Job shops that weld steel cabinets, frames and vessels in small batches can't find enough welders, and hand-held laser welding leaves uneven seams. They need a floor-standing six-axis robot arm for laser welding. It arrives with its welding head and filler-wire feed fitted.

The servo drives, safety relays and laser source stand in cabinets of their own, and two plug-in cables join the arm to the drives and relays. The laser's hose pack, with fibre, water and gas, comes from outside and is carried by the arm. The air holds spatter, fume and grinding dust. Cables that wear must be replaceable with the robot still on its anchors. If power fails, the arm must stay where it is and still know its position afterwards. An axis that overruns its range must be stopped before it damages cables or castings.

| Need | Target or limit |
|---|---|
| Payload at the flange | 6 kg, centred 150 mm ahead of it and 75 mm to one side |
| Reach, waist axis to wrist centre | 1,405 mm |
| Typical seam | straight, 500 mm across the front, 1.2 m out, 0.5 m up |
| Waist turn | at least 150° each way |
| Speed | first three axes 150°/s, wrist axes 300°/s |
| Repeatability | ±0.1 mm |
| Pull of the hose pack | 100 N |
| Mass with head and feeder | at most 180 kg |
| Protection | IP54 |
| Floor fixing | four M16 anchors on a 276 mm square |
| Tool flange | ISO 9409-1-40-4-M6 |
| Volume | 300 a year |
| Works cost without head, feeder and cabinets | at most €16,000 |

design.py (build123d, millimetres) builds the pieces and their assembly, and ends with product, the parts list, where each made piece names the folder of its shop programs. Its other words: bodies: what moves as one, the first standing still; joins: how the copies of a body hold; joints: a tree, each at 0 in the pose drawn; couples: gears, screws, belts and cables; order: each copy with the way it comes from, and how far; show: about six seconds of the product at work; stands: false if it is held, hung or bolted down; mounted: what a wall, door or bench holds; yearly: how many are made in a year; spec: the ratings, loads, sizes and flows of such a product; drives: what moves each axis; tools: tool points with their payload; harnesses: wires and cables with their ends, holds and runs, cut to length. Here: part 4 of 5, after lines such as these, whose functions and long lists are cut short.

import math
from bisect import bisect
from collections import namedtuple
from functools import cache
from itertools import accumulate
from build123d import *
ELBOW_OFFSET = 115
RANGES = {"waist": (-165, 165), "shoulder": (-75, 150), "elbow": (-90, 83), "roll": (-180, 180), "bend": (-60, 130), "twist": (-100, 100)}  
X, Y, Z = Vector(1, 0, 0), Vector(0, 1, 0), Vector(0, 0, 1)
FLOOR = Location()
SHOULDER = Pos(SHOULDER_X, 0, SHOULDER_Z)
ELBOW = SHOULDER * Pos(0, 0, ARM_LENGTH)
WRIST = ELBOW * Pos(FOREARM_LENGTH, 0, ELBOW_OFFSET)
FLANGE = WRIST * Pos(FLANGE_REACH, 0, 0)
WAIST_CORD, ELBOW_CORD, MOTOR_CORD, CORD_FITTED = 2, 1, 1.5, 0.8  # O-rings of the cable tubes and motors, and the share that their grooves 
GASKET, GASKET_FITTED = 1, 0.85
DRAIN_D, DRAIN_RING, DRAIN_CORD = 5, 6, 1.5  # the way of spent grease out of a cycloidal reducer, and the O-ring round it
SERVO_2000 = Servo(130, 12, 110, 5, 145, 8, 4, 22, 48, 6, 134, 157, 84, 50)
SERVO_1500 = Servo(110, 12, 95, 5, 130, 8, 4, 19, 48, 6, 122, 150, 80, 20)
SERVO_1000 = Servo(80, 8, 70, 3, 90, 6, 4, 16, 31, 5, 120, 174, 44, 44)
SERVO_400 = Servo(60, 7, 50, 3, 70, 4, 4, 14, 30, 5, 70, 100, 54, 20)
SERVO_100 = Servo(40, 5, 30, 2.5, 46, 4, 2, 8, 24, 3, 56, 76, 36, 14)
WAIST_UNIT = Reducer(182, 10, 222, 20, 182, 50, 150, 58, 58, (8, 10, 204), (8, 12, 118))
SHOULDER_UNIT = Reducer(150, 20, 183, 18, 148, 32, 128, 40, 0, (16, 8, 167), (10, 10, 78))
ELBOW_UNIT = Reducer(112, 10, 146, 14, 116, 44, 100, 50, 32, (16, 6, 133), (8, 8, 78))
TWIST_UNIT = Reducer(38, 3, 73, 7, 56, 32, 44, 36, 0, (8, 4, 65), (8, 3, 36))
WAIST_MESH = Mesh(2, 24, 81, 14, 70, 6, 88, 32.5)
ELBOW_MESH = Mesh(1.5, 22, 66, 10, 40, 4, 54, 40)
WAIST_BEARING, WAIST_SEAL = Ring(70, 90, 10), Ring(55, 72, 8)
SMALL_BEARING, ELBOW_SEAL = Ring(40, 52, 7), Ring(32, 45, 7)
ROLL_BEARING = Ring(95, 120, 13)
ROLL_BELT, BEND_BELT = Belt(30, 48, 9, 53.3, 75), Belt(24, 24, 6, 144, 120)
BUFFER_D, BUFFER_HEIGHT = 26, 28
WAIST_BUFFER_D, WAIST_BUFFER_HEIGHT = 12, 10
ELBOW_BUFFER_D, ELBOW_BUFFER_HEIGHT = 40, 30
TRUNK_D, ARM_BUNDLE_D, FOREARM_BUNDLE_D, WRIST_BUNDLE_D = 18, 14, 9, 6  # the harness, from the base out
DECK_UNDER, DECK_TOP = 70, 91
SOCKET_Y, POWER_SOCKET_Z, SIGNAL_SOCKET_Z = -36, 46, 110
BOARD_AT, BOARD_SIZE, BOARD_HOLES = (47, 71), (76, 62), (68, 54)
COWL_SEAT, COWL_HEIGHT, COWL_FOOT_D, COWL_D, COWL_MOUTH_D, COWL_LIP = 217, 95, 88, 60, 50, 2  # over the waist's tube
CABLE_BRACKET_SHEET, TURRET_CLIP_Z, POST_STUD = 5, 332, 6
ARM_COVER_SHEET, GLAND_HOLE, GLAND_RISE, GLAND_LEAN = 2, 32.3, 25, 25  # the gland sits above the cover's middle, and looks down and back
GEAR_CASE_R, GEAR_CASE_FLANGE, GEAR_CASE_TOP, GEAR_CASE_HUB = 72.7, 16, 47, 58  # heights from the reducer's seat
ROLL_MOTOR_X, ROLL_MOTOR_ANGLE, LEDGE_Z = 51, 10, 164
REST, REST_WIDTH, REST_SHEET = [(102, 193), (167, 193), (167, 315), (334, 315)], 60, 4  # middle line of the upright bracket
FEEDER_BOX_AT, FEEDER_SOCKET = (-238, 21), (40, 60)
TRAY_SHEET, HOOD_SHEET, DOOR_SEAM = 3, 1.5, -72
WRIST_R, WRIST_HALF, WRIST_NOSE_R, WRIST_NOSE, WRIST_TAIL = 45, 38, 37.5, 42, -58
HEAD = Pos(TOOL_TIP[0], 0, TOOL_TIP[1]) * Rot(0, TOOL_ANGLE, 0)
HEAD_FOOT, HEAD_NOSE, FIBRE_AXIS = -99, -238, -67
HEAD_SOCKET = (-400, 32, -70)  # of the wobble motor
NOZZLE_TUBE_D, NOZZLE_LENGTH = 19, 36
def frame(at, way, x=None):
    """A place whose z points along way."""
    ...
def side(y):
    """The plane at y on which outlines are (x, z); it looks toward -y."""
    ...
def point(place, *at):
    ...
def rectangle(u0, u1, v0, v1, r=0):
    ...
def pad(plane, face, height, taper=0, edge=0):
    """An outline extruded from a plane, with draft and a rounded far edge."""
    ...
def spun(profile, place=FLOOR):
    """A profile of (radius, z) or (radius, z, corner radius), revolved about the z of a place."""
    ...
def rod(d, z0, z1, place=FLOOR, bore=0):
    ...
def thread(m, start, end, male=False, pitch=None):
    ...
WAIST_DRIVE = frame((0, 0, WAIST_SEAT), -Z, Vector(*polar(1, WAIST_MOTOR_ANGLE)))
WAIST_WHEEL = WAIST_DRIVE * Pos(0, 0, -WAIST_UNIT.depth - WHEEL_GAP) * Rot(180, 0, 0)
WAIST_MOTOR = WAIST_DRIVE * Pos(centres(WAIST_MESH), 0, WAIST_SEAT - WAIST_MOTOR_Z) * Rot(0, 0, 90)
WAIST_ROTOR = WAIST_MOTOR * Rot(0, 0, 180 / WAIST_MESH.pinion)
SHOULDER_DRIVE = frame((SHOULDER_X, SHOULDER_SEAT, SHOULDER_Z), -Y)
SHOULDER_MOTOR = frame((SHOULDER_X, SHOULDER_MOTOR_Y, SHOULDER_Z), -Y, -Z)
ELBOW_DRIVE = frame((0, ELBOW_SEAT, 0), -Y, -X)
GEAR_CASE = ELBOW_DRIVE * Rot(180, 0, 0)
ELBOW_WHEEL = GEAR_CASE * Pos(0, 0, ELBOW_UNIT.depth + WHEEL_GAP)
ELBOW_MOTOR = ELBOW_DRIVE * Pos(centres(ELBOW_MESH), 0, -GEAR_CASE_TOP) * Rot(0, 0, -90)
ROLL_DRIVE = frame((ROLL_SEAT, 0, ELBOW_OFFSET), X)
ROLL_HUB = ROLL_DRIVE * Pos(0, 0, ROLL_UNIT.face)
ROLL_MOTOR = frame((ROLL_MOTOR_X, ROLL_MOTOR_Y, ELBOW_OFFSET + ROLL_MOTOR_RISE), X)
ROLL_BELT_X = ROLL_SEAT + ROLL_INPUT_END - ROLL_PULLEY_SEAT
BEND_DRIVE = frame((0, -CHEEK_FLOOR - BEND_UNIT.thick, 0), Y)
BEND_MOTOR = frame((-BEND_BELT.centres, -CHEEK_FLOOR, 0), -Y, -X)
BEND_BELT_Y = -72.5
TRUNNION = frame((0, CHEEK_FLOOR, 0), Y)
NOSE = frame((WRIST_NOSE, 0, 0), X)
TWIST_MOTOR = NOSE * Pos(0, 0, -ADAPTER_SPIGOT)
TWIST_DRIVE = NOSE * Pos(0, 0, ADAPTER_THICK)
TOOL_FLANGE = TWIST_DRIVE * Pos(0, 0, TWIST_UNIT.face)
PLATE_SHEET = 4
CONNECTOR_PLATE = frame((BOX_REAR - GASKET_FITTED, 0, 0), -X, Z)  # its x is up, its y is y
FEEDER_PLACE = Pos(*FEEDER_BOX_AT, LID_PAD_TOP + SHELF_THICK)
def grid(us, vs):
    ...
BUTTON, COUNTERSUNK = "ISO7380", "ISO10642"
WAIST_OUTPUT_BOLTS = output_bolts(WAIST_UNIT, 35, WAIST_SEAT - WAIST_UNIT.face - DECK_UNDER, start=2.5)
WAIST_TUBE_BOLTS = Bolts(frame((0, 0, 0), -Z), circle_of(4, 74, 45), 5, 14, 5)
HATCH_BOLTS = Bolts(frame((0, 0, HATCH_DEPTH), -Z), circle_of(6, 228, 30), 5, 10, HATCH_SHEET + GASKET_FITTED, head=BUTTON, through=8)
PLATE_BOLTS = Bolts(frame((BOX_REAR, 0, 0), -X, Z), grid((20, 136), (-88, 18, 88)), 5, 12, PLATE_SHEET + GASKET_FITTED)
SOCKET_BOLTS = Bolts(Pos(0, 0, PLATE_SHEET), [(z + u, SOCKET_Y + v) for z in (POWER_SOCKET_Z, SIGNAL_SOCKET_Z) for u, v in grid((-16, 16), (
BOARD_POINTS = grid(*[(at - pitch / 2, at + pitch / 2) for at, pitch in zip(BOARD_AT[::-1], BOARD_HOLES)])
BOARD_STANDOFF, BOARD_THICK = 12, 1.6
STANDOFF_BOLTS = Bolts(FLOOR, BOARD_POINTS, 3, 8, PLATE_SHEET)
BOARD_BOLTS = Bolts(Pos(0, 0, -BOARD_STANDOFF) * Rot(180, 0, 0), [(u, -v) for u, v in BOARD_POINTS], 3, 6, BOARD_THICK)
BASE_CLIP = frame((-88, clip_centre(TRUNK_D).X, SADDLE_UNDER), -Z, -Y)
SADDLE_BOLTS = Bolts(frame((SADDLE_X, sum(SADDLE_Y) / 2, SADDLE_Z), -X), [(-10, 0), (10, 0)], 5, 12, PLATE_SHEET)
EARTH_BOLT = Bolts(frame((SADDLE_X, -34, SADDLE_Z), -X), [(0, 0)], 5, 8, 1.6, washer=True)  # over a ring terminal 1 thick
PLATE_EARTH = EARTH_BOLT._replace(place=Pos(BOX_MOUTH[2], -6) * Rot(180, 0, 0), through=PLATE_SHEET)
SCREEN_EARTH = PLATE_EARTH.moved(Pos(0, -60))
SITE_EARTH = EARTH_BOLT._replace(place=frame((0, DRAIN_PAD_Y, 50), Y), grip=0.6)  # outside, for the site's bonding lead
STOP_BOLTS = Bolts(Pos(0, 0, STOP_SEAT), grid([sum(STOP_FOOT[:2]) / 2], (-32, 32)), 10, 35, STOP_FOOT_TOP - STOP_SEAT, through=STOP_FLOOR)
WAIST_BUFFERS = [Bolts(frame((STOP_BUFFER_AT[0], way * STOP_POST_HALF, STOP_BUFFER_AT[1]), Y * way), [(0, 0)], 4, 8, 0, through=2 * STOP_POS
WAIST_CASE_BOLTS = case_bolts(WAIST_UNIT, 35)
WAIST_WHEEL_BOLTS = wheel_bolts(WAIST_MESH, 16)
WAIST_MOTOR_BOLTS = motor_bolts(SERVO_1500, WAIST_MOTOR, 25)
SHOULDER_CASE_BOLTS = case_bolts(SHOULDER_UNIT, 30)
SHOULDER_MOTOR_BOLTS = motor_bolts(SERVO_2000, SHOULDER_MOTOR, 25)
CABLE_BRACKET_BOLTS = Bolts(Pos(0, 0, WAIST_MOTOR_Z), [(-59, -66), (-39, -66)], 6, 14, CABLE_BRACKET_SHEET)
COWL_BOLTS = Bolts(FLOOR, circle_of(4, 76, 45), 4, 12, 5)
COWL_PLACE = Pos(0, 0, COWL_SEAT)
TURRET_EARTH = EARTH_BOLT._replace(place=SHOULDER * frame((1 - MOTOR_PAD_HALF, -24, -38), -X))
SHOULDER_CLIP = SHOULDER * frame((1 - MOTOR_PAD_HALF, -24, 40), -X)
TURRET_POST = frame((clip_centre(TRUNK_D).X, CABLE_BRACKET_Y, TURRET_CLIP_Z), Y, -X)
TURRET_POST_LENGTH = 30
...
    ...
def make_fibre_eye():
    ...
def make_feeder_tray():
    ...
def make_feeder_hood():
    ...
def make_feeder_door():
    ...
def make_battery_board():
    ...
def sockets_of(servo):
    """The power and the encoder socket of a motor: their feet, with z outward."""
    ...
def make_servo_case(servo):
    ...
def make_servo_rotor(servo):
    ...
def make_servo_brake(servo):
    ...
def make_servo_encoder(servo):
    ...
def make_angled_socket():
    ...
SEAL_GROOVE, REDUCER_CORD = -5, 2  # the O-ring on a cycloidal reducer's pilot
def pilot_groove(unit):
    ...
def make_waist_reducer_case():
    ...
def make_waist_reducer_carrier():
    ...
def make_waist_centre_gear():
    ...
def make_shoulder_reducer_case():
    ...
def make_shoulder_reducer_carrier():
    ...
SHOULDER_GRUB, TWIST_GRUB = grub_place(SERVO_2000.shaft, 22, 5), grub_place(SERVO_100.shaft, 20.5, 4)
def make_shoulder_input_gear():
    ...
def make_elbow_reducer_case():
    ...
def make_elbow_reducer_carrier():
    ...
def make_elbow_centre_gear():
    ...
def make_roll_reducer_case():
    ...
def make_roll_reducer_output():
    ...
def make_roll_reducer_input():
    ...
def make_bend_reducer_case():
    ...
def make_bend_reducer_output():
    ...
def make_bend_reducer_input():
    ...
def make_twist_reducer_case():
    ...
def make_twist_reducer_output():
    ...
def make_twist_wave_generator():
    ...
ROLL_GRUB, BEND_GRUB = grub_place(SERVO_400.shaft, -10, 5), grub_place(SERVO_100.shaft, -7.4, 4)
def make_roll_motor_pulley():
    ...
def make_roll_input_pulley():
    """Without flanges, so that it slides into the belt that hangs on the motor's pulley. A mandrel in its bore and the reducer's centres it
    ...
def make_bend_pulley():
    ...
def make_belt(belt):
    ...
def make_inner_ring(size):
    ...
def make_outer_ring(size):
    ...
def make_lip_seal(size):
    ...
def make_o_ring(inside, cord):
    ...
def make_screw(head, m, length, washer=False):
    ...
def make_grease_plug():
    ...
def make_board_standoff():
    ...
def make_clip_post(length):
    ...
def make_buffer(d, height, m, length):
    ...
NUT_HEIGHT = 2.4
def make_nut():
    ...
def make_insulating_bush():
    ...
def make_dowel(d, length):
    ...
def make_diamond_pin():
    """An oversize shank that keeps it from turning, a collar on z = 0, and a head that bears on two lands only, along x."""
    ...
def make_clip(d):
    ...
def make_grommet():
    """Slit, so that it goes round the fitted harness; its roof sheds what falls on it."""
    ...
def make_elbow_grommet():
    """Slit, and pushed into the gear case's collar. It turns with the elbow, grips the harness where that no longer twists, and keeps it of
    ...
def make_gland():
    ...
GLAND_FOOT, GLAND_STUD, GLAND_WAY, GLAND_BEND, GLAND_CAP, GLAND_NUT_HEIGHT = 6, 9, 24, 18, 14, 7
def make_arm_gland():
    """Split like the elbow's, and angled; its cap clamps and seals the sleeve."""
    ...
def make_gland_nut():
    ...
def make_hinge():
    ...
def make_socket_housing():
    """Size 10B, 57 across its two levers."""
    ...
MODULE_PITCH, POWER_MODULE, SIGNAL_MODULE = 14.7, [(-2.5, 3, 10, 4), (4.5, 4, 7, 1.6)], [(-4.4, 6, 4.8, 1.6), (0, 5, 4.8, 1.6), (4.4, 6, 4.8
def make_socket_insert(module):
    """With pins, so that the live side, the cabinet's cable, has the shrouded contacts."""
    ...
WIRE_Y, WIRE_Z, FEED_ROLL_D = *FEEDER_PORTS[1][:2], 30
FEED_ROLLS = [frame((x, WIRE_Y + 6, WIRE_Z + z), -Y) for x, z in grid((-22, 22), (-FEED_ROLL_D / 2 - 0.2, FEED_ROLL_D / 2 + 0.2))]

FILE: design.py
def make_wire_feeder():
    """Foot, drive plate, worm gear motor with encoder, gas valve, pressure arms and wire guides."""
    foot, plate = TRAY_SHEET + FEEDER_SOLE, WIRE_Y + 6
    with BuildPart() as feeder:
        add([pad(Plane.XY.offset(foot), rectangle(-70, 70, -6, 92, 6), 10), pad(side(plate), rectangle(-66, 66, foot + 5, 186, 10), -10)])
        add(pad(side(plate + 10), rectangle(-34, 34, 56, 156, 14), -54))
        add([rod(d, x0, x1, frame((0, 69, 92), X)) for d, x0, x1 in ((48, -100, -30), (38, -116, -100))])
        add([pad(Plane.XY.offset(foot + 10), rectangle(24, 54, 46, 74, 3), 38), rod(17, -10, foot, Pos(*FEEDER_SOCKET))])
        wire = frame((0, WIRE_Y, WIRE_Z), X)
        add([rod(d, x0, x1, wire) for d, x0, x1 in ((13, -121, -42), (13, -4, 4), (16, 42, 112), (30, 96, 116))])
        for way in (-1, 1):
            add([pad(side(plate), rectangle(*sorted((way * 3, way * 58)), 174, 182, 2), 14), rod(14, 156, 192, Pos(way * 50, WIRE_Y))])
        add([rod(2, -125, 125, wire), *[rod(6, -10, 0, place) for place in FEEDER_BOLTS.places()]], mode=Mode.SUBTRACT)
        add([rod(10, 0, 13, place) for place in FEED_ROLLS])
    return feeder.part


def make_feed_roll():
    r = FEED_ROLL_D / 2
    return turned([(5, 0), (r, 0), (r, 5.3), (r - 0.7, 6), (r, 6.7), (r, 12), (5, 12)])


def make_laser_head():
    def block(x0, x1, y0, y1, z0, z1, r=2):
        return pad(Plane.YZ.offset(x0), rectangle(y0, y1, z0, z1, r), x1 - x0)

    beam, fibre = frame((0, 0, 0), X), frame((0, 0, FIBRE_AXIS), X)
    with BuildPart() as head:
        add([block(-392, -351, -42, 42, -82, 6), block(-352, -349, -41, 41, -81, 5), block(-350, -296, -42, 42, -82, 6)])  # mirror housing and wobble housing
        add([block(-400, -326, -40, 40, HEAD_FOOT, -80), block(-322, -298, -38, -8, -94, -80)])  # foot and water block
        add([block(-388, -300, -36, 42, 0, 16), block(-374, -304, -24, 42, 10, 27), block(-370, -308, -20, 38, 20, 31)])  # motor cover
        add([block(-297, -270, -30, 30, -38, 16), block(-271, -250, -26, 26, -30, 20), block(-266, -254, -12, 24, 18, 28), rod(42, -251, HEAD_NOSE, beam)])  # lens and window drawers
        add([block(-432, -391, -19, 19, FIBRE_AXIS - 17, FIBRE_AXIS + 19, 5), block(-428, -404, -10, 10, FIBRE_AXIS, FIBRE_AXIS + 32)])  # collimator
        add(spun([(0, -522), (18, -522, 3), (18, -486, 2), (14, -484), (14, -478), (16, -478), (16, -452), (18, -450), (18, -440), (14, -438), (14, -430), (0, -430)], fibre))  # QBH socket
        add([rod(26, -446, -391, beam), rod(32, -432, -420, beam), rod(33, -398, -391, beam)])  # camera's lens, with focus ring and mount
        camera = Plane(beam * Rot(0, 0, 45))
        add([pad(camera.offset(x), rectangle(-half, half, -half, half, 3), length) for x, half, length in ((-486, 19, 35), (-452, 18, 3), (-450, 19, 6))])  # camera, with the seam of its front
        add([rod(d, -495, -485, Location(camera) * Pos(u, v)) for d, u, v in ((10, 0, 10), (9, 9, -8))])  # its sockets
        add([block(-449, -433, -21, -12, FIBRE_AXIS - 4, FIBRE_AXIS + 18), rod(9, 0, 9, frame((-412, -19, FIBRE_AXIS + 10), -Y))])  # the collimator's clamp and its centring screw
        add([rod(7, 0, 5, Pos(-260, y, 28)) for y in (-6, 18)])  # thumb screws of the window's drawer
        add(rod(12, 0, 9, frame(HEAD_SOCKET, X)))
        add([rod(11, -1, 12, frame(at, Y), 6) for at in ((-378, 42, -62), (-362, 42, -62), (-284, 30, -26))])  # water in, water out and shield gas
        add([rod(20, -523, -500, fibre), rod(TUBE_THREAD[0], HEAD_NOSE - 14, HEAD_NOSE, beam), *HEAD_BOLTS.tapped(), *HEAD_DOWELS.mate().reamed()], mode=Mode.SUBTRACT)
        # sunk screw heads of the side covers, the motor's cover and the window's holder
        for plane, spots in ((side(-42), grid((-386, -357, -344, -302), (-76, 0))), (Plane.XY.offset(31), grid((-364, -314), (-14, 32))), (Plane.YZ.offset(-250), grid((-21, 21), (-24, 15)))):
            with BuildSketch(plane), Locations(*spots):
                Circle(3)
                Circle(2.4, mode=Mode.SUBTRACT)
                RegularPolygon(1.4, 6)
            extrude(amount=-1.5, mode=Mode.SUBTRACT)
    return head.part


# ================================================================ screws by set: where they stand, and the body that carries them
FEEDER, TOOL = ELBOW * FEEDER_PLACE, FLANGE * HEAD
SETS = {
    "waist output": ("base", WAIST_DRIVE, WAIST_OUTPUT_BOLTS), "waist tube": ("base", Pos(0, 0, DECK_UNDER), WAIST_TUBE_BOLTS), "hatch": ("base", FLOOR, HATCH_BOLTS),
    "plate": ("base", FLOOR, PLATE_BOLTS), "sockets": ("base", CONNECTOR_PLATE, SOCKET_BOLTS), "standoffs": ("base", CONNECTOR_PLATE, STANDOFF_BOLTS),

    "board": ("base", CONNECTOR_PLATE, BOARD_BOLTS), "base clip": ("base", FLOOR, clip_bolt(BASE_CLIP)), "earth": ("base", FLOOR, EARTH_BOLT), "waist stop": ("base", FLOOR, STOP_BOLTS),
    "plate earth": ("base", CONNECTOR_PLATE, PLATE_EARTH), "site earth": ("base", FLOOR, SITE_EARTH), "turret earth": ("turret", FLOOR, TURRET_EARTH),
    "screen earth": ("base", CONNECTOR_PLATE, SCREEN_EARTH), "saddle": ("base", FLOOR, SADDLE_BOLTS), "cowl": ("turret", COWL_PLACE, COWL_BOLTS),
    "arm panel": ("lower arm", SHOULDER * ARM_PANEL_PLACE, ARM_PANEL_BOLTS), "inner clip": ("lower arm", SHOULDER, clip_bolt(INNER_CLIP)), "elbow stop": ("lower arm", SHOULDER * ELBOW_STOP_PLACE, ELBOW_STOP_BOLTS),
    "elbow earth": ("elbow", ELBOW, ELBOW_EARTH), "forearm earth": ("forearm", WRIST, FOREARM_EARTH),
    "elbow tube": ("lower arm", ELBOW * ELBOW_DRIVE, ELBOW_TUBE_THREADS), "roll clip": ("elbow", ELBOW, clip_bolt(ROLL_CLIP)),
    "waist case": ("turret", WAIST_DRIVE, WAIST_CASE_BOLTS), "waist wheel": ("waist gear", WAIST_WHEEL, WAIST_WHEEL_BOLTS), "waist motor": ("turret", FLOOR, WAIST_MOTOR_BOLTS),
    "shoulder case": ("turret", SHOULDER_DRIVE, SHOULDER_CASE_BOLTS), "shoulder motor": ("turret", FLOOR, SHOULDER_MOTOR_BOLTS),
    "cable bracket": ("turret", FLOOR, CABLE_BRACKET_BOLTS), "turret clip": ("turret", FLOOR, clip_bolt(TURRET_CLIP)), "shoulder clip": ("turret", FLOOR, clip_bolt(SHOULDER_CLIP)),
    "shoulder output": ("lower arm", SHOULDER, ARM_BOLTS[0]), "elbow output": ("lower arm", SHOULDER, ARM_BOLTS[1]),
    "shoulder cap": ("lower arm", SHOULDER * ARM_CAPS[0], ARM_CAP_BOLTS), "elbow cap": ("lower arm", SHOULDER * ARM_CAPS[1], ARM_CAP_BOLTS),
    "arm cover": ("lower arm", SHOULDER, ARM_COVER_BOLTS), "arm earth": ("lower arm", SHOULDER, ARM_EARTH),
    "elbow case": ("elbow", ELBOW * ELBOW_DRIVE, ELBOW_CASE_BOLTS), "elbow wheel": ("elbow gear", ELBOW * ELBOW_WHEEL, ELBOW_WHEEL_BOLTS), "elbow motor": ("elbow", ELBOW * GEAR_CASE, ELBOW_MOTOR_BOLTS),
    "roll case": ("elbow", ELBOW * ROLL_DRIVE, ROLL_CASE_BOLTS), "roll pulley": ("roll input", ELBOW * ROLL_DRIVE, ROLL_PULLEY_BOLTS), "roll motor": ("elbow", ELBOW, ROLL_MOTOR_BOLTS),
    "roll bracket": ("elbow", ELBOW, ROLL_BRACKET_BOLTS), "lid": ("elbow", ELBOW, LID_BOLTS), "shelf": ("elbow", ELBOW, SHELF_BOLTS), "rest": ("elbow", ELBOW, REST_BOLTS),
    "elbow clip": ("elbow", ELBOW, clip_bolt(ELBOW_CLIP)), "tray": ("elbow", FEEDER, TRAY_BOLTS), "feeder": ("elbow", FEEDER, FEEDER_BOLTS), "hood top": ("elbow", FEEDER, HOOD_TOP_BOLTS),
    "hood": ("elbow", FEEDER, HOOD_BOLTS), "door": ("elbow", FEEDER, DOOR_BOLTS), "rear hinge": ("elbow", FEEDER * HINGES[0], HINGE_BOLTS), "front hinge": ("elbow", FEEDER * HINGES[1], HINGE_BOLTS),
    "roll output": ("forearm", ELBOW * ROLL_DRIVE, ROLL_OUTPUT_BOLTS), "roll sleeve": ("forearm", ELBOW * ROLL_HUB, ROLL_SLEEVE_BOLTS), "forearm": ("forearm", WRIST, FOREARM_BOLTS),
    "bend case": ("forearm", WRIST * BEND_DRIVE, BEND_CASE_BOLTS), "bend motor": ("forearm", WRIST, BEND_MOTOR_BOLTS), "bend plate": ("forearm", WRIST, BEND_PLATE_BOLTS),
    "trunnion": ("forearm", WRIST * TRUNNION, TRUNNION_BOLTS), "near cover": ("forearm", WRIST * COVER_FACES[0], COVER_BOLTS), "far cover": ("forearm", WRIST * COVER_FACES[1], COVER_BOLTS),
    "forearm clip": ("forearm", WRIST, clip_bolt(FOREARM_CLIP)), "cheek clip": ("forearm", WRIST, clip_bolt(CHEEK_CLIP)),
    "bend output": ("wrist", WRIST * BEND_DRIVE, BEND_OUTPUT_BOLTS), "twist motor": ("wrist", WRIST * NOSE, TWIST_MOTOR_BOLTS), "twist case": ("wrist", WRIST * NOSE, TWIST_CASE_BOLTS),
    "twist output": ("flange", WRIST * TWIST_DRIVE, TWIST_OUTPUT_BOLTS), "tool": ("flange", FLANGE, TOOL_BOLTS), "head plate": ("flange", TOOL, HEAD_PLATE_BOLTS),
    "head": ("flange", TOOL, HEAD_BOLTS), "rod": ("flange", TOOL, ROD_BOLTS), "eye": ("flange", TOOL, EYE_BOLTS),
}
SCREW_SIZES, SCREW_PLACES, SCREW_COPIES = {}, {}, {}
for set_name, (_, set_place, set_bolts) in SETS.items():
    screw_name = f"{ {BUTTON: 'Button', COUNTERSUNK: 'Countersunk'}.get(set_bolts.head, 'Sems' if set_bolts.washer else 'Cap')} screw M{set_bolts.m}x{set_bolts.length}"
    SCREW_SIZES[screw_name] = (set_bolts.head, set_bolts.m, set_bolts.length, set_bolts.washer)
    for screw_place in set_bolts.moved(set_place).places(set_bolts.grip):
        SCREW_PLACES.setdefault(screw_name, []).append(screw_place)
        SCREW_COPIES.setdefault(set_name, []).append(f"{screw_name}-{len(SCREW_PLACES[screw_name])}")


def screws(name):
    return [place * make_screw(*SCREW_SIZES[name]) for place in SCREW_PLACES[name]]


# ================================================================ places of the other copies
def pinion_place(motor, servo):
    return motor * Pos(0, 0, servo.reach + 1) * Rot(180, 0, 0)


WAIST_PINION, ELBOW_PINION = pinion_place(WAIST_ROTOR, SERVO_1500), pinion_place(ELBOW * ELBOW_MOTOR, SERVO_1000)
SMALL_MOTORS = [WRIST * BEND_MOTOR, WRIST * TWIST_MOTOR]
WAIST_SOCKETS = [WAIST_MOTOR * foot * Rot(0, 0, -90) for foot in sockets_of(SERVO_1500)]
SHOULDER_SOCKETS = [SHOULDER_MOTOR * foot * Rot(0, 0, 90) for foot in sockets_of(SERVO_2000)]
ROLL_MOTOR_PULLEY = ELBOW * ROLL_MOTOR * Pos(0, 0, ROLL_BELT_X - ROLL_MOTOR_X)
BEND_PULLEYS = [WRIST * frame((x, BEND_BELT_Y, 0), -Y, key) for x, key in ((-BEND_BELT.centres, -X), (0, X))]
WAIST_BEARING_PLACE = WAIST_WHEEL * Pos(0, 0, WAIST_MESH.width + 4)
SMALL_BEARINGS = [ELBOW * ELBOW_WHEEL * Pos(0, 0, ELBOW_MESH.width + 4), WRIST * frame((0, WRIST_HALF, 0), -Y)]
LARGE_GRUBS = [WAIST_PINION * pinion_grub(WAIST_MESH, SERVO_1500), SHOULDER_MOTOR * SHOULDER_GRUB, ELBOW_PINION * pinion_grub(ELBOW_MESH, SERVO_1000), ROLL_MOTOR_PULLEY * ROLL_GRUB]
SMALL_GRUBS = [*[place * BEND_GRUB for place in BEND_PULLEYS], WRIST * TWIST_MOTOR * TWIST_GRUB]
GREASE_PLUGS = WAIST_INLET.places() + WAIST_OUTLET.places() + SHOULDER_INLET.places() + ELBOW_INLET.moved(ELBOW * GEAR_CASE).places()
DRAIN_RINGS = [place * Pos(0, 0, -CORD_FITTED * DRAIN_CORD / 2) for place in (WAIST_DRAIN, *[SHOULDER * drain for drain in ARM_DRAINS])]
EARTHS = {name: SETS[name][2].moved(SETS[name][1]) for name in ("earth", "arm earth", "plate earth", "screen earth", "site earth", "turret earth", "elbow earth", "forearm earth")}
DOWELS = [TOOL_DOWEL.moved(FLANGE), FOREARM_DOWEL.moved(WRIST), WAIST_DOWEL.moved(WAIST_DRIVE), SHOULDER_DOWEL.moved(SHOULDER_DRIVE), ELBOW_DOWEL.moved(ELBOW * ELBOW_DRIVE),
          ROLL_DOWEL.moved(ELBOW * ROLL_DRIVE), BEND_DOWEL.moved(WRIST * BEND_DRIVE), TWIST_DOWEL.moved(WRIST * TWIST_DRIVE), BRACKET_DOWELS.first().moved(TOOL), HEAD_DOWELS.first().moved(TOOL)]
BASE_SOCKETS = [CONNECTOR_PLATE * Pos(z, SOCKET_Y, PLATE_SHEET) for z in (POWER_SOCKET_Z, SIGNAL_SOCKET_Z)]
BOARD_PLACE = CONNECTOR_PLATE * Pos(*BOARD_AT[::-1], -BOARD_STANDOFF) * Rot(180, 0, 0)
SQUEEZE = (GASKET - GASKET_FITTED) / 2
FLANGE_RING = Pos(0, 0, CORD_FITTED * MOTOR_CORD / 2)
HINGE_NUTS = [nut for place in HINGES for nut in HINGE_BOLTS.moved(FEEDER * place).places(-HOOD_SHEET - NUT_HEIGHT)]
BEAM = TOOL * frame((0, 0, 0), X)


def dowels_of(size):
    d, length, proud = size
    return [place * make_dowel(d, length) for dowels in DOWELS if dowels.d == d for place in dowels.places(proud - length)]


if __name__ == "__main__":
    cover, gasket, cap, gusset, plug, standoff = make_forearm_cover(), make_cover_gasket(), make_arm_cap(), make_rear_gusset(), make_grease_plug(), make_board_standoff()
    housing, angled, bend_pulley, roll, hinge = make_socket_housing(), make_angled_socket(), make_bend_pulley(), make_feed_roll(), make_hinge()
    nut, bush, drain_ring = make_nut(), make_insulating_bush(), make_o_ring(DRAIN_RING, DRAIN_CORD)
    assembly = Compound(children=[
        FLOOR * make_base(),  # Base-1
        HATCH_BOLTS.place * Pos(0, 0, GASKET_FITTED) * make_base_hatch(),  # Base hatch-1
        HATCH_BOLTS.place * Pos(0, 0, -SQUEEZE) * make_hatch_gasket(),  # Hatch gasket-1
        CONNECTOR_PLATE * make_connector_plate(),  # Connector plate-1
        CONNECTOR_PLATE * Pos(0, 0, SQUEEZE - GASKET) * make_plate_gasket(),  # Plate gasket-1
        *[place * housing for place in BASE_SOCKETS],  # Socket housing
        BASE_SOCKETS[0] * make_socket_insert(POWER_MODULE),  # Power socket insert-1
        BASE_SOCKETS[1] * make_socket_insert(SIGNAL_MODULE),  # Signal socket insert-1
        FLOOR * make_harness_saddle(),  # Harness saddle-1
        *[CONNECTOR_PLATE * Pos(u, v, -BOARD_STANDOFF) * standoff for u, v in BOARD_POINTS],  # Board standoff
        BOARD_PLACE * make_battery_board(),  # Battery board-1
        *[SHOULDER * seat.place * make_buffer(BUFFER_D, BUFFER_HEIGHT, seat.m, seat.length) for seat in ARM_BUFFERS],  # Stop buffer
        FLOOR * make_stop_block(),  # Stop block-1
        *[seat.place * make_buffer(WAIST_BUFFER_D, WAIST_BUFFER_HEIGHT, seat.m, seat.length) for seat in WAIST_BUFFERS],  # Waist buffer
        Pos(0, 0, DECK_UNDER) * make_waist_tube(),  # Waist tube-1
        Pos(0, 0, DECK_UNDER + TUBE_RING_Z) * make_o_ring(WAIST_GROOVE[0], WAIST_CORD),  # Waist tube O-ring-1
        WAIST_DRIVE * make_waist_reducer_carrier(),  # Waist reducer carrier-1
        WAIST_DRIVE * make_waist_reducer_case(),  # Waist reducer case-1
        WAIST_DRIVE * Pos(0, 0, SEAL_GROOVE) * make_o_ring(pilot_groove(WAIST_UNIT)[0], REDUCER_CORD),  # Waist O-ring-1
        WAIST_WHEEL * make_waist_centre_gear(),  # Waist centre gear-1
        WAIST_WHEEL * make_waist_wheel(),  # Waist wheel-1
        WAIST_BEARING_PLACE * make_inner_ring(WAIST_BEARING),  # Waist bearing inner ring-1
        WAIST_BEARING_PLACE * make_outer_ring(WAIST_BEARING),  # Waist bearing outer ring-1
        WAIST_BEARING_PLACE * Pos(0, 0, WAIST_BEARING.width + 2) * make_lip_seal(WAIST_SEAL),  # Waist seal-1
        WAIST_PINION * make_waist_pinion(),  # Waist pinion-1
        FLOOR * make_turret(),  # Turret-1
        COWL_PLACE * make_waist_cowl(),  # Waist cowl-1
        COWL_PLACE * Pos(0, 0, COWL_HEIGHT) * make_grommet(),  # Cowl grommet-1
        FLOOR * make_cable_bracket(),  # Cable bracket-1
        TURRET_POST * make_clip_post(TURRET_POST_LENGTH),  # Short clip post-1
        WAIST_MOTOR * make_servo_case(SERVO_1500),  # Waist motor-1
        WAIST_ROTOR * make_servo_rotor(SERVO_1500),  # Waist motor rotor-1
        WAIST_MOTOR * make_servo_brake(SERVO_1500),  # Waist motor brake-1
        WAIST_MOTOR * make_servo_encoder(SERVO_1500),  # Waist motor encoder-1
        WAIST_MOTOR * FLANGE_RING * make_o_ring(SERVO_1500.pilot, MOTOR_CORD),  # Waist flange O-ring-1
        *[place * angled for place in WAIST_SOCKETS],  # Waist motor socket
        SHOULDER_MOTOR * make_servo_case(SERVO_2000),  # Shoulder motor-1
        SHOULDER_MOTOR * make_servo_rotor(SERVO_2000),  # Shoulder motor rotor-1
        SHOULDER_MOTOR * make_servo_brake(SERVO_2000),  # Shoulder motor brake-1
        SHOULDER_MOTOR * make_servo_encoder(SERVO_2000),  # Shoulder motor encoder-1
        SHOULDER_MOTOR * FLANGE_RING * make_o_ring(SERVO_2000.pilot, MOTOR_CORD),  # Shoulder flange O-ring-1
        *[place * angled for place in SHOULDER_SOCKETS],  # Shoulder motor socket
        *[place * plug for place in GREASE_PLUGS],  # Grease plug
        *[SHOULDER * outlet.place * make_screw("ISO4026", outlet.m, outlet.length) for outlet in ARM_OUTLETS],  # Drain plug
        *[place * drain_ring for place in DRAIN_RINGS],  # Drain O-ring
        SHOULDER_DRIVE * make_shoulder_reducer_case(),  # Shoulder reducer case-1
        SHOULDER_DRIVE * make_shoulder_reducer_carrier(),  # Shoulder reducer carrier-1
        SHOULDER_DRIVE * Pos(0, 0, SEAL_GROOVE) * make_o_ring(pilot_groove(SHOULDER_UNIT)[0], REDUCER_CORD),  # Shoulder O-ring-1
        SHOULDER_MOTOR * make_shoulder_input_gear(),  # Shoulder input gear-1
        SHOULDER * make_lower_arm(),  # Lower arm-1
        *[SHOULDER * place * cap for place in ARM_CAPS],  # Arm cap
        SHOULDER * ARM_PANEL_PLACE * make_arm_panel(),  # Arm panel-1
        SHOULDER * ELBOW_STOP_PLACE * make_elbow_stop(),  # Elbow stop-1
        SHOULDER * ELBOW_STOP_PLACE * ELBOW_BUFFER.place * make_buffer(ELBOW_BUFFER_D, ELBOW_BUFFER_HEIGHT, ELBOW_BUFFER.m, ELBOW_BUFFER.length),  # Elbow buffer-1
        SHOULDER * ARM_COVER_BOLTS.place * make_arm_cover(),  # Arm cover-1
        SHOULDER * ARM_GLAND * make_arm_gland(),  # Arm gland-1
        SHOULDER * ARM_GLAND * frame((0, 0, -ARM_COVER_SHEET), -Z) * make_gland_nut(),  # Gland nut-1
        ELBOW * GEAR_CASE * Pos(0, 0, -ELBOW_UNIT.face) * make_elbow_tube(),  # Elbow tube-1
        ELBOW * GEAR_CASE * Pos(0, 0, TUBE_RING_Z - ELBOW_UNIT.face) * make_o_ring(ELBOW_GROOVE[0], ELBOW_CORD),  # Elbow tube O-ring-1
        ELBOW * ELBOW_DRIVE * make_elbow_reducer_carrier(),  # Elbow reducer carrier-1
        ELBOW * ELBOW_DRIVE * make_elbow_reducer_case(),  # Elbow reducer case-1
        ELBOW * ELBOW_DRIVE * Pos(0, 0, SEAL_GROOVE) * make_o_ring(pilot_groove(ELBOW_UNIT)[0], REDUCER_CORD),  # Elbow O-ring-1
        ELBOW * ELBOW_WHEEL * make_elbow_centre_gear(),  # Elbow centre gear-1
        ELBOW * ELBOW_WHEEL * make_elbow_wheel(),  # Elbow wheel-1
        *[place * make_inner_ring(SMALL_BEARING) for place in SMALL_BEARINGS],  # Small bearing inner ring
        *[place * make_outer_ring(SMALL_BEARING) for place in SMALL_BEARINGS],  # Small bearing outer ring
        ELBOW * GEAR_CASE * make_gear_case(),  # Gear case-1
        ELBOW * GEAR_CASE * Pos(0, 0, GEAR_CASE_TOP - ELBOW_SEAL.width) * make_lip_seal(ELBOW_SEAL),  # Elbow seal-1
        ELBOW * ELBOW_GROMMET * make_elbow_grommet(),  # Elbow grommet-1
        ELBOW_PINION * make_elbow_pinion(),  # Elbow pinion-1
        ELBOW * ELBOW_MOTOR * make_servo_case(SERVO_1000),  # Elbow motor-1
        ELBOW * ELBOW_MOTOR * make_servo_rotor(SERVO_1000),  # Elbow motor rotor-1
        ELBOW * ELBOW_MOTOR * make_servo_brake(SERVO_1000),  # Elbow motor brake-1
        ELBOW * ELBOW_MOTOR * make_servo_encoder(SERVO_1000),  # Elbow motor encoder-1
        ELBOW * ELBOW_MOTOR * FLANGE_RING * make_o_ring(SERVO_1000.pilot, MOTOR_CORD),  # Elbow flange O-ring-1
        ELBOW * make_elbow_housing(),  # Elbow housing-1
        ELBOW * make_elbow_lid(),  # Elbow lid-1
        ELBOW * LIFTING_THREAD.places()[0] * make_screw("ISO4026", LIFTING_THREAD.m, LIFTING_THREAD.length),  # Lifting plug-1
        ELBOW * ELBOW_POST * make_clip_post(ELBOW_POST_LENGTH),  # Long clip post-1
        ELBOW * GLAND * make_gland(),  # Cable gland-1
        ELBOW * ROLL_MOTOR * make_servo_case(SERVO_400),  # Roll motor-1
        ELBOW * ROLL_MOTOR * make_servo_rotor(SERVO_400),  # Roll motor rotor-1
        ELBOW * ROLL_MOTOR * make_servo_brake(SERVO_400),  # Roll motor brake-1
        ELBOW * ROLL_MOTOR * make_servo_encoder(SERVO_400),  # Roll motor encoder-1
        ELBOW * make_roll_motor_bracket(),  # Roll motor bracket-1
        ROLL_MOTOR_PULLEY * make_roll_motor_pulley(),  # Roll motor pulley-1
        ELBOW * frame((ROLL_BELT_X, 0, ELBOW_OFFSET), -X) * make_roll_input_pulley(),  # Roll input pulley-1
        ELBOW * frame((ROLL_BELT_X, 0, ELBOW_OFFSET), X) * Rot(0, 0, 180 - ROLL_MOTOR_ANGLE) * make_belt(ROLL_BELT),  # Roll belt-1

        ELBOW * ROLL_DRIVE * make_roll_reducer_case(),  # Roll reducer case-1
        ELBOW * ROLL_DRIVE * make_roll_reducer_input(),  # Roll reducer input-1
        ELBOW * ROLL_DRIVE * make_roll_reducer_output(),  # Roll reducer output-1
        ELBOW * ROLL_HUB * make_inner_ring(ROLL_BEARING),  # Roll bearing inner ring-1
        ELBOW * ROLL_HUB * make_outer_ring(ROLL_BEARING),  # Roll bearing outer ring-1
        ELBOW * ROLL_HUB * make_roll_hub(),  # Roll hub-1
        ELBOW * ROLL_HUB * ROLL_SLEEVE_BOLTS.place * Rot(180, 0, 0) * make_roll_sleeve(),  # Roll sleeve-1
        ELBOW * make_hose_rest(),  # Hose rest-1
        ELBOW * Pos(0, (REST_WIDTH - REST_SHEET) / 2) * make_front_gusset(),  # Front gusset-1
        *[ELBOW * Pos(0, way * (REST_WIDTH - REST_SHEET) / 2) * gusset for way in (-1, 1)],  # Rear gusset
        ELBOW * make_feeder_shelf(),  # Feeder shelf-1
        FEEDER * make_feeder_tray(),  # Feeder tray-1
        FEEDER * make_feeder_hood(),  # Feeder hood-1
        FEEDER * make_feeder_door(),  # Feeder door-1
        *[FEEDER * place * hinge for place in HINGES],  # Door hinge
        *[place * nut for place in HINGE_NUTS],  # Hinge nut
        *[place * bush for place in FEEDER_BOLTS.moved(FEEDER).places(TRAY_SHEET + FEEDER_SOLE)],  # Insulating bush
        FEEDER * Pos(0, 0, TRAY_SHEET) * make_feeder_sole(),  # Feeder insulator-1
        FEEDER * make_wire_feeder(),  # Wire feeder-1
        *[FEEDER * place * roll for place in FEED_ROLLS],  # Feed roll
        WRIST * make_forearm(),  # Forearm-1
        *[WRIST * place * Pos(0, 0, GASKET_FITTED) * cover for place in COVER_FACES],  # Forearm cover
        *[WRIST * place * Pos(0, 0, -SQUEEZE) * gasket for place in COVER_FACES],  # Cover gasket
        *[place * make_servo_case(SERVO_100) for place in SMALL_MOTORS],  # Small motor
        *[place * make_servo_rotor(SERVO_100) for place in SMALL_MOTORS],  # Small motor rotor
        *[place * make_servo_brake(SERVO_100) for place in SMALL_MOTORS],  # Small motor brake
        *[place * make_servo_encoder(SERVO_100) for place in SMALL_MOTORS],  # Small motor encoder
        WRIST * BEND_MOTOR * make_bend_motor_plate(),  # Bend motor plate-1
        *[place * bend_pulley for place in BEND_PULLEYS],  # Bend pulley
        WRIST * frame((0, BEND_BELT_Y, 0), -Y, -X) * make_belt(BEND_BELT),  # Bend belt-1
        WRIST * BEND_DRIVE * make_bend_reducer_case(),  # Bend reducer case-1
        WRIST * BEND_DRIVE * make_bend_reducer_input(),  # Bend reducer input-1
        WRIST * BEND_DRIVE * make_bend_reducer_output(),  # Bend reducer output-1
        WRIST * TRUNNION * make_trunnion(),  # Trunnion-1
        WRIST * make_wrist_body(),  # Wrist body-1
        WRIST * NOSE * make_twist_adapter(),  # Twist adapter-1
        WRIST * TWIST_MOTOR * FLANGE_RING * make_o_ring(SERVO_100.pilot, MOTOR_CORD),  # Twist flange O-ring-1
        WRIST * TWIST_DRIVE * FLANGE_RING.inverse() * make_o_ring(TWIST_UNIT.pilot, MOTOR_CORD),  # Twist O-ring-1
        *[WRIST * NOSE * port.places(-0.5)[0] * make_screw("ISO4026", port.m, port.length) for port in TWIST_PORTS],  # Twist grease screw
        WRIST * TWIST_MOTOR * make_twist_wave_generator(),  # Twist wave generator-1
        WRIST * TWIST_DRIVE * make_twist_reducer_case(),  # Twist reducer case-1
        WRIST * TWIST_DRIVE * make_twist_reducer_output(),  # Twist reducer output-1
        WRIST * TOOL_FLANGE * make_tool_flange(),  # Tool flange-1
        FLANGE * frame((0, 0, 0), X) * make_locating_ring(),  # Locating ring-1
        *dowels_of(DOWEL),  # Dowel
        *dowels_of(LARGE_DOWEL),  # Large dowel
        *dowels_of(SMALL_DOWEL),  # Small dowel
        *[TOOL * pair.diamond_place() * make_diamond_pin() for pair in (BRACKET_DOWELS, HEAD_DOWELS)],  # Diamond pin
        FLANGE * make_tool_bracket(),  # Tool bracket-1
        TOOL * make_head_plate(),  # Head plate-1
        TOOL * make_laser_head(),  # Laser head-1
        BEAM * make_nozzle_tube(),  # Nozzle tube-1
        BEAM * make_nozzle(),  # Nozzle-1
        TOOL * make_guide_rod(),  # Guide rod-1
        TOOL * make_fibre_eye(),  # Fibre eye-1
        *[place * make_clip(TRUNK_D) for place in (BASE_CLIP, TURRET_CLIP)],  # Trunk clip
        *[place * make_clip(ARM_BUNDLE_D) for place in (SHOULDER * INNER_CLIP, ELBOW * ELBOW_CLIP, SHOULDER_CLIP)],  # Arm clip
        *[place * make_clip(FOREARM_BUNDLE_D) for place in (WRIST * FOREARM_CLIP, ELBOW * ROLL_CLIP)],  # Forearm clip
        WRIST * CHEEK_CLIP * make_clip(WRIST_BUNDLE_D),  # Cheek clip-1
        *[place * make_screw("ISO4026", 4, 5) for place in LARGE_GRUBS],  # Set screw M4x5
        *[place * make_screw("ISO4026", 3, 4) for place in SMALL_GRUBS],  # Set screw M3x4
        *screws("Button screw M3x6"),  # Button screw M3x6
        *screws("Button screw M3x8"),  # Button screw M3x8
        *screws("Button screw M4x8"),  # Button screw M4x8
        *screws("Button screw M5x10"),  # Button screw M5x10
        *screws("Cap screw M3x6"),  # Cap screw M3x6
        *screws("Cap screw M3x8"),  # Cap screw M3x8
        *screws("Cap screw M3x10"),  # Cap screw M3x10
        *screws("Cap screw M3x12"),  # Cap screw M3x12
        *screws("Cap screw M3x16"),  # Cap screw M3x16
        *screws("Cap screw M3x18"),  # Cap screw M3x18
        *screws("Cap screw M4x10"),  # Cap screw M4x10
        *screws("Cap screw M4x12"),  # Cap screw M4x12
        *screws("Cap screw M4x16"),  # Cap screw M4x16
        *screws("Cap screw M4x25"),  # Cap screw M4x25
        *screws("Cap screw M4x30"),  # Cap screw M4x30
        *screws("Cap screw M5x10"),  # Cap screw M5x10
        *screws("Cap screw M5x12"),  # Cap screw M5x12
        *screws("Cap screw M5x14"),  # Cap screw M5x14
        *screws("Cap screw M6x14"),  # Cap screw M6x14
        *screws("Cap screw M6x16"),  # Cap screw M6x16
        *screws("Cap screw M6x20"),  # Cap screw M6x20
        *screws("Cap screw M6x25"),  # Cap screw M6x25
        *screws("Cap screw M6x40"),  # Cap screw M6x40
        *screws("Cap screw M8x16"),  # Cap screw M8x16
        *screws("Cap screw M8x25"),  # Cap screw M8x25
        *screws("Cap screw M8x30"),  # Cap screw M8x30
        *screws("Cap screw M10x35"),  # Cap screw M10x35
        *screws("Cap screw M12x35"),  # Cap screw M12x35
        *screws("Countersunk screw M3x8"),  # Countersunk screw M3x8
        *screws("Countersunk screw M4x12"),  # Countersunk screw M4x12
        *screws("Countersunk screw M5x12"),  # Countersunk screw M5x12
        *screws("Countersunk screw M5x20"),  # Countersunk screw M5x20
        *screws("Sems screw M5x8"),  # Sems screw M5x8
        *screws("Sems screw M8x35"),  # Sems screw M8x35
        *screws("Sems screw M10x35"),  # Sems screw M10x35
    ])


# ================================================================ pieces
TEAL, BLACK = "#14806f paint", "#262424 paint"
IRON, CAST_ALLOY, BAR_ALLOY, SHEET_ALLOY, STEEL, GEAR_STEEL = "ductile iron", "aluminium A356", "aluminium 6061-T6", "aluminium 5052-H32", "mild steel S235", "case-hardening steel 16MnCr5"
MADE = [
    ("cast iron", BLACK, ["Base"]), (IRON, TEAL, ["Turret"]), (CAST_ALLOY, TEAL, ["Lower arm", "Elbow housing", "Forearm", "Forearm cover", "Wrist body"]),
    (BAR_ALLOY, TEAL, ["Gear case", "Elbow lid", "Feeder shelf", "Roll hub", "Twist adapter", "Tool bracket", "Head plate", "Guide rod"]), (SHEET_ALLOY, TEAL, ["Arm cap", "Fibre eye"]),
    (STEEL, BLACK, ["Base hatch", "Connector plate", "Hose rest", "Front gusset", "Rear gusset", "Feeder tray", "Feeder hood", "Feeder door"]),
    (STEEL, TEAL, ["Cable bracket", "Arm cover"]), (STEEL, "zinc steel", ["Roll motor bracket", "Bend motor plate"]),
    (GEAR_STEEL, "bright steel", ["Waist wheel", "Waist pinion", "Elbow wheel", "Elbow pinion"]),
    ("steel C45", "blackened steel", ["Waist tube", "Elbow tube", "Trunnion", "Locating ring"]), (STEEL, "blackened steel", ["Stop block"]), ("steel C45", TEAL, ["Tool flange"]),
    ("acetal (POM)", "white plastic", ["Roll sleeve", "Feeder insulator"]), ("rubber NBR", "black rubber", ["Plate gasket", "Hatch gasket", "Cover gasket"]),
    ("stainless steel 303", "stainless steel", ["Nozzle tube"]), ("copper", "nickel", ["Nozzle"]), ("FR4", "green", ["Battery board"]),
    (BAR_ALLOY, TEAL, ["Waist cowl", "Elbow stop"]), (SHEET_ALLOY, TEAL, ["Arm panel"]), (STEEL, "zinc steel", ["Harness saddle"]),
]
PIECES = {name: {"folder": name.lower().replace(" ", "_"), "material": material, "finish": finish} for material, finish, names in MADE for name in names}
PIECES["Nozzle tube"]["threads"] = [thread(TUBE_THREAD[0], (0, 0, HEAD_NOSE - TUBE_THREAD[2]), (0, 0, TUBE_RELIEF[1]), True, TUBE_THREAD[1]),
                                    thread(NOZZLE_THREAD[0], (0, 0, -NOZZLE_LENGTH), (0, 0, -NOZZLE_LENGTH - 12), False, NOZZLE_THREAD[1])]
PIECES["Nozzle"]["threads"] = [thread(NOZZLE_THREAD[0], (0, 0, -NOZZLE_LENGTH - NOZZLE_THREAD[2]), (0, 0, NOZZLE_RELIEF[1]), True, NOZZLE_THREAD[1])]
PIECES |= {name: {"bought": f"{head} M{m}x{length}"} for name, (head, m, length, washer) in SCREW_SIZES.items() if not washer}
PIECES |= {"Set screw M4x5": {"bought": "ISO4026 M4x5"}, "Set screw M3x4": {"bought": "ISO4026 M3x4"}, "Hinge nut": {"bought": "ISO4032 M3"}}
PIECES |= {"Drain plug": {"bought": "ISO4026 M8x8"}, "Lifting plug": {"bought": "ISO4026 M12x12"}, "Twist grease screw": {"bought": "ISO4026 M6x6"}}
PIECES |= {name: {"bought": f"ISO2338 {d}x{length}"} for name, (d, length, _) in (("Large dowel", LARGE_DOWEL), ("Dowel", DOWEL), ("Small dowel", SMALL_DOWEL))}


def buy(sold_as, material, finish, parts, **words):
    """Lists the parts of a bought unit; each has its grams, or its grams and threads."""
    for name, data in parts.items():
        grams, threads = data if isinstance(data, tuple) else (data, None)
        PIECES[name] = {"bought": sold_as, "material": material, "finish": finish, "grams": grams, **({"threads": threads} if threads else {}), **words}


def buy_motor(name, rating, finish, grams):
    sold_as = f"AC servo motor {rating}, 3000 rpm and 5000 at most, keyed shaft with seal, 24 V holding brake, 17 bit absolute encoder"
    buy(sold_as, "aluminium", finish, {name: round(0.55 * grams), f"{name} brake": round(0.2 * grams), f"{name} encoder": round(0.04 * grams)})
    buy(sold_as, "steel", "bright steel", {f"{name} rotor": round(0.21 * grams)})


def grub_thread(place, m, length):
    return [thread(m, point(place, 0, 0, 0.5), point(place, 0, 0, -length))]


def stud(m, length):
    return [thread(m, (0, 0, 0), (0, 0, -length), True)]


buy_motor("Waist motor", "1.5 kW 4.8 N m 220 V 6 A, flange 110", TEAL, 6000)
buy_motor("Shoulder motor", "2 kW 6.4 N m 220 V 7.5 A, flange 130", TEAL, 9000)
buy_motor("Elbow motor", "1 kW 3.2 N m 220 V 5 A, flange 80", TEAL, 3900)
buy_motor("Roll motor", "400 W 1.27 N m 220 V 2.6 A, flange 60", "black paint", 1600)
buy_motor("Small motor", "100 W 0.32 N m 220 V 1.1 A, flange 40, flexible leads with plugs", "black paint", 600)
for motor_name in ("Waist motor", "Shoulder motor"):
    buy(PIECES[motor_name]["bought"], "zinc", TEAL, {f"{motor_name} socket": 70})
buy("hollow two-stage cycloidal reducer, size 50C, 32.5 to 1, 490 N m", "alloy steel", "grey steel",
    {"Waist reducer case": 5900, "Waist reducer carrier": (7900, WAIST_OUTPUT_BOLTS.threads()), "Waist centre gear": (600, WAIST_WHEEL_BOLTS.threads())})
buy("two-stage cycloidal reducer, size 60N, 121 to 1, 600 N m", "alloy steel", TEAL,
    {"Shoulder reducer case": 3000, "Shoulder reducer carrier": (5900, SHOULDER_OUTPUT_BOLTS.threads()), "Shoulder input gear": (190, grub_thread(SHOULDER_GRUB, 4, 5))})
buy("hollow two-stage cycloidal reducer, size 20C, 40 to 1, 200 N m", "alloy steel", TEAL,
    {"Elbow reducer case": 1700, "Elbow reducer carrier": (3200, ELBOW_OUTPUT_HOLES.threads() + ELBOW_TUBE_THREADS.threads()), "Elbow centre gear": (250, ELBOW_WHEEL_BOLTS.threads())})
buy("strain wave reducer, size 25 with hollow shaft 29, 50 to 1, 39 N m", "alloy steel", "grey steel",
    {"Roll reducer case": 1428, "Roll reducer output": (420, ROLL_OUTPUT_BOLTS.threads()), "Roll reducer input": (200, ROLL_PULLEY_BOLTS.threads())})
buy("strain wave reducer, flat unit 17 with keyed input shaft, 80 to 1, 22 N m", "alloy steel", "grey steel",
    {"Bend reducer case": 400, "Bend reducer output": (130, BEND_OUTPUT_BOLTS.threads()), "Bend reducer input": 60})
buy("strain wave reducer, high-torque unit 14 with keyway, 50 to 1, 7 N m", "alloy steel", TEAL,
    {"Twist reducer case": 290, "Twist reducer output": (190, TWIST_OUTPUT_BOLTS.threads()), "Twist wave generator": (40, grub_thread(TWIST_GRUB, 3, 4))})
buy("timing pulley HTD 3M, 30 teeth, 9 mm belt, bore 14, keyway", "aluminium", "aluminium", {"Roll motor pulley": (22, grub_thread(ROLL_GRUB, 4, 5))})
buy("timing pulley HTD 3M, 48 teeth, 9 mm belt, bore 29, six holes, no flanges", "aluminium", "aluminium", {"Roll input pulley": 32})
buy("timing pulley HTD 3M, 24 teeth, 6 mm belt, bore 8, keyway", "aluminium", "aluminium", {"Bend pulley": (11, grub_thread(BEND_GRUB, 3, 4))})
buy("timing belt round-tooth 3 mm, 9 wide, endless, 225 long, 75 teeth", "rubber", "black rubber", {"Roll belt": 5}, flexible=True)
buy("timing belt round-tooth 3 mm, 6 wide, endless, 360 long, 120 teeth", "rubber", "black rubber", {"Bend belt": 5}, flexible=True)
buy("ball bearing 61814, 70 x 90 x 10", "bearing steel", "bright steel", {"Waist bearing inner ring": 55, "Waist bearing outer ring": 85})
buy("ball bearing 61808-2RS, 40 x 52 x 7", "bearing steel", "bright steel", {"Small bearing inner ring": 13, "Small bearing outer ring": 21})
buy("ball bearing 61819-2RS, 95 x 120 x 13", "bearing steel", "bright steel", {"Roll bearing inner ring": 120, "Roll bearing outer ring": 180})
buy("radial shaft seal 55 x 72 x 8", "rubber NBR", "black rubber", {"Waist seal": 24})
buy("radial shaft seal 32 x 45 x 7", "rubber NBR", "black rubber", {"Elbow seal": 10})
O_RINGS = {"Waist": (pilot_groove(WAIST_UNIT)[0], REDUCER_CORD), "Shoulder": (pilot_groove(SHOULDER_UNIT)[0], REDUCER_CORD), "Elbow": (pilot_groove(ELBOW_UNIT)[0], REDUCER_CORD),
           "Waist flange": (SERVO_1500.pilot, MOTOR_CORD), "Shoulder flange": (SERVO_2000.pilot, MOTOR_CORD), "Elbow flange": (SERVO_1000.pilot, MOTOR_CORD),
           "Waist tube": (WAIST_GROOVE[0], WAIST_CORD), "Elbow tube": (ELBOW_GROOVE[0], ELBOW_CORD), "Twist": (TWIST_UNIT.pilot, MOTOR_CORD), "Twist flange": (SERVO_100.pilot, MOTOR_CORD)}
for ring_name, (ring_seat, ring_cord) in O_RINGS.items():
    buy(f"O-ring {math.floor(ring_seat)} x {ring_cord}", "rubber NBR", "black rubber", {f"{ring_name} O-ring": round(0.003 * ring_seat * ring_cord ** 2, 1)})
buy(f"O-ring {DRAIN_RING} x {DRAIN_CORD}", "rubber NBR", "black rubber", {"Drain O-ring": 0.1})
buy("polyurethane stop buffer 12 x 10, M4 stud", "polyurethane rubber", "black rubber", {"Waist buffer": (3, stud(4, 8))})
buy("polyurethane stop buffer 40 x 30, M8 stud", "polyurethane rubber", "black rubber", {"Elbow buffer": (62, stud(8, 10))})
buy(f"slit cable grommet for a {COWL_MOUTH_D} mm hole, {TRUNK_D} mm cable, {COWL_LIP} mm panel", "silicone rubber", "black rubber", {"Cowl grommet": 20})
buy(f"slit push-in cable grommet for a {ELBOW_SEAL.outside} mm bore, {ARM_BUNDLE_D} mm cable", "silicone rubber", "black rubber", {"Elbow grommet": 18})
buy(f"diamond locating pin with collar, hardened, shank 4 s6 x 6, head {DIAMOND_D} x 4 with lands of {DIAMOND_LAND}", "alloy steel", "bright steel", {"Diamond pin": 1.2})
buy("insulating flanged bush for M6", "PA6-GF30", "black plastic", {"Insulating bush": 0.3})
buy("polyurethane stop buffer 26 x 28, M8 stud", "polyurethane rubber", "black rubber", {"Stop buffer": (28, stud(8, 10))})
buy("grease plug M8 with sealing ring", "steel", "zinc steel", {"Grease plug": (8, stud(8, 8))})
buy("hexagon standoff M3 x 12", "brass", "brass", {"Board standoff": (2, [thread(3, (0, 0, 0), (0, 0, BOARD_STANDOFF))])})
for post_name, post in (("Short", TURRET_POST_LENGTH), ("Long", ELBOW_POST_LENGTH)):
    buy(f"hexagon standoff M5 x {post}, male and female", "steel", "zinc steel", {f"{post_name} clip post": (round(0.65 * post), stud(5, POST_STUD) + [thread(5, (0, 0, post), (0, 0, post - 11))])})
for clip_name, bundle in (("Trunk", TRUNK_D), ("Arm", ARM_BUNDLE_D), ("Forearm", FOREARM_BUNDLE_D), ("Cheek", WRIST_BUNDLE_D)):
    buy(f"cushioned cable clip {bundle} mm for M5", "steel", "black rubber", {f"{clip_name} clip": round(4 + 0.4 * bundle)})
buy("socket cap screw M5x8 with captive serrated lock washer, DIN 6900", "steel", "zinc steel", {"Sems screw M5x8": (3, stud(5, 8))})
buy("socket cap screw M8x35, class 10.9, with captive hardened washer, ISO 10644", "alloy steel", "blackened steel", {"Sems screw M8x35": (21, stud(8, 35))})
buy("socket cap screw M10x35, class 10.9, with captive hardened washer, ISO 10644", "alloy steel", "blackened steel", {"Sems screw M10x35": (35, stud(10, 35))})
buy("split cable gland M32 x 1.5 for cables with plugs, 11 to 12 mm", "PA6", "black plastic", {"Cable gland": (28, [thread(GLAND_THREAD, (0, 0, 0), (0, 0, -9), True, 1.5)])})
buy("split 90 degree cable gland M32 x 1.5 for cables with plugs, 14 to 15 mm, IP54", "PA6", "black plastic", {"Arm gland": (35, [thread(GLAND_THREAD, (0, 0, 0), (0, 0, -GLAND_STUD), True, 1.5)])})
buy("lock nut M32 x 1.5", "PA6", "black plastic", {"Gland nut": (6, [thread(GLAND_THREAD, (0, 0, 0), (0, 0, GLAND_NUT_HEIGHT), False, 1.5)])})
buy("butt hinge 40 x 32", "steel", BLACK, {"Door hinge": 28})
buy("heavy-duty connector, size 10B bulkhead housing with three male crimp modules: for power each of 3 x 40 A and 4 x 10 A, 400 V, for signals each of 17 x 10 A, 160 V", "aluminium", BLACK, {"Socket housing": 110})
buy(PIECES["Socket housing"]["bought"], "PC", "dark grey plastic", {"Power socket insert": 75, "Signal socket insert": 65})
buy("four-roll wire feeder 24 V 40 W with encoder and gas valve", "aluminium", TEAL, {"Wire feeder": (3300, FEEDER_BOLTS.threads())})
buy(PIECES["Wire feeder"]["bought"], "steel", "bright steel", {"Feed roll": 58})
buy("wobble laser welding head with QBH socket and camera", "aluminium", TEAL,
    {"Laser head": (2600, HEAD_BOLTS.threads() + [thread(TUBE_THREAD[0], (HEAD_NOSE, 0, 0), (HEAD_NOSE - 14, 0, 0), False, TUBE_THREAD[1])])})


# ================================================================ bodies, joints and drives
def copies(*names):
    """Copies by name; one without a number is the first."""
    return [name if name.rpartition("-")[2].isdigit() else f"{name}-1" for name in names]


def several(name, *numbers):
    return [f"{name}-{k}" for k in numbers]


def motor_parts(name, k=1, rotor=False):
    sockets = several(f"{name} socket", 1, 2) * (f"{name} socket" in PIECES)
    return [f"{name}{part}-{k}" for part in ("", " brake", " encoder") + (" rotor",) * rotor] + sockets


BODIES = {
    "base": copies("Base", "Waist reducer carrier", "Waist tube"),
    "turret": copies("Turret", "Waist reducer case", "Waist O-ring", "Waist bearing outer ring", "Waist seal", "Waist cowl", "Cowl grommet", "Cable bracket", "Short clip post", "Trunk clip-2", "Arm clip-3", "Shoulder reducer case", "Shoulder O-ring",
                     "Waist flange O-ring", "Shoulder flange O-ring", *motor_parts("Waist motor"), *motor_parts("Shoulder motor"), *several("Grease plug", 1, 3)),
    "waist gear": copies("Waist centre gear", "Waist wheel", "Waist bearing inner ring"),
    "waist rotor": copies("Waist motor rotor", "Waist pinion", "Set screw M4x5"),
    "shoulder rotor": copies("Shoulder motor rotor", "Shoulder input gear", "Set screw M4x5-2"),
    "lower arm": copies("Lower arm", "Shoulder reducer carrier", "Elbow reducer carrier", "Elbow tube", "Elbow tube O-ring", "Arm cover", "Arm gland", "Gland nut", "Arm clip", "Arm panel", "Elbow stop", "Elbow buffer",
                        *several("Arm cap", 1, 2), *several("Stop buffer", 1, 2, 3), *several("Large dowel", 2, 3), *several("Drain plug", 1, 2), *several("Drain O-ring", 2, 3)),
    "elbow": copies("Elbow housing", "Elbow reducer case", "Elbow O-ring", "Small bearing outer ring", "Gear case", "Elbow seal", "Elbow grommet", "Elbow lid", "Long clip post", "Arm clip-2", "Cable gland", "Roll motor bracket", "Roll belt",
                    "Roll reducer case", "Roll bearing outer ring", "Hose rest", "Front gusset", "Rear gusset", "Feeder shelf", "Feeder tray", "Feeder hood", "Feeder door", "Feeder insulator", "Wire feeder",
                    *motor_parts("Elbow motor"), *motor_parts("Roll motor"), "Grease plug-4", *several("Door hinge", 1, 2), *several("Feed roll", 1, 2, 3, 4),
                    "Rear gusset-2", "Lifting plug", "Forearm clip-2", "Elbow flange O-ring", *several("Insulating bush", 1, 2, 3, 4), *several("Hinge nut", *range(1, 9))),
    "elbow gear": copies("Elbow centre gear", "Elbow wheel", "Small bearing inner ring"),
    "elbow rotor": copies("Elbow motor rotor", "Elbow pinion", "Set screw M4x5-3"),
    "roll input": copies("Roll reducer input", "Roll input pulley"),
    "roll rotor": copies("Roll motor rotor", "Roll motor pulley", "Set screw M4x5-4"),
    "forearm": copies("Forearm", "Roll reducer output", "Roll bearing inner ring", "Roll hub", "Roll sleeve", "Bend motor plate", "Bend belt", "Bend reducer case", "Trunnion", "Small bearing inner ring-2", "Forearm clip", "Cheek clip",
                      *motor_parts("Small motor"), *several("Forearm cover", 1, 2), *several("Cover gasket", 1, 2), "Dowel-2", "Small dowel"),
    "bend input": copies("Bend reducer input", "Bend pulley-2", "Set screw M3x4-2"),
    "bend rotor": copies("Small motor rotor", "Bend pulley", "Set screw M3x4"),
    "wrist": copies("Wrist body", "Bend reducer output", "Small bearing outer ring-2", "Twist adapter", "Twist reducer case", "Small dowel-2", *motor_parts("Small motor", 2),
                    "Twist O-ring", "Twist flange O-ring", *several("Twist grease screw", 1, 2)),
    "twist rotor": copies("Small motor rotor-2", "Twist wave generator", "Set screw M3x4-3"),
    "flange": copies("Tool flange", "Twist reducer output", "Locating ring", "Dowel", "Tool bracket", "Head plate", "Laser head", "Nozzle tube", "Nozzle", "Guide rod", "Fibre eye", *several("Small dowel", 3, 4, 5), *several("Diamond pin", 1, 2)),
}
for set_name, (set_body, _, _) in SETS.items():
    BODIES[set_body] += SCREW_COPIES[set_name]


def hinge_joint(name, on, moves, place, axis):
    return {"name": name, "type": "hinge", "on": on, "moves": moves, "at": list(place.position), "axis": list(axis), **({"range": list(RANGES[name])} if name in RANGES else {})}


JOINTS = [
    hinge_joint("waist", "base", "turret", FLOOR, Z), hinge_joint("shoulder", "turret", "lower arm", SHOULDER_DRIVE, Y), hinge_joint("elbow", "lower arm", "elbow", ELBOW * ELBOW_DRIVE, Y),
    hinge_joint("roll", "elbow", "forearm", ELBOW * ROLL_HUB, X), hinge_joint("bend", "forearm", "wrist", WRIST, Y), hinge_joint("twist", "wrist", "flange", WRIST * TOOL_FLANGE, X),
    *[hinge_joint(name, on, name, place, axis) for name, on, place, axis in (
        ("waist gear", "turret", WAIST_WHEEL, Z), ("waist rotor", "turret", WAIST_MOTOR, Z), ("shoulder rotor", "turret", SHOULDER_MOTOR, Y),
        ("elbow gear", "elbow", ELBOW * ELBOW_WHEEL, Y), ("elbow rotor", "elbow", ELBOW * ELBOW_MOTOR, Y), ("roll input", "elbow", ELBOW * ROLL_DRIVE, X), ("roll rotor", "elbow", ELBOW * ROLL_MOTOR, X),
        ("bend input", "forearm", WRIST * BEND_DRIVE, Y), ("bend rotor", "forearm", WRIST * BEND_MOTOR, Y), ("twist rotor", "wrist", WRIST * TWIST_MOTOR, X))],
]
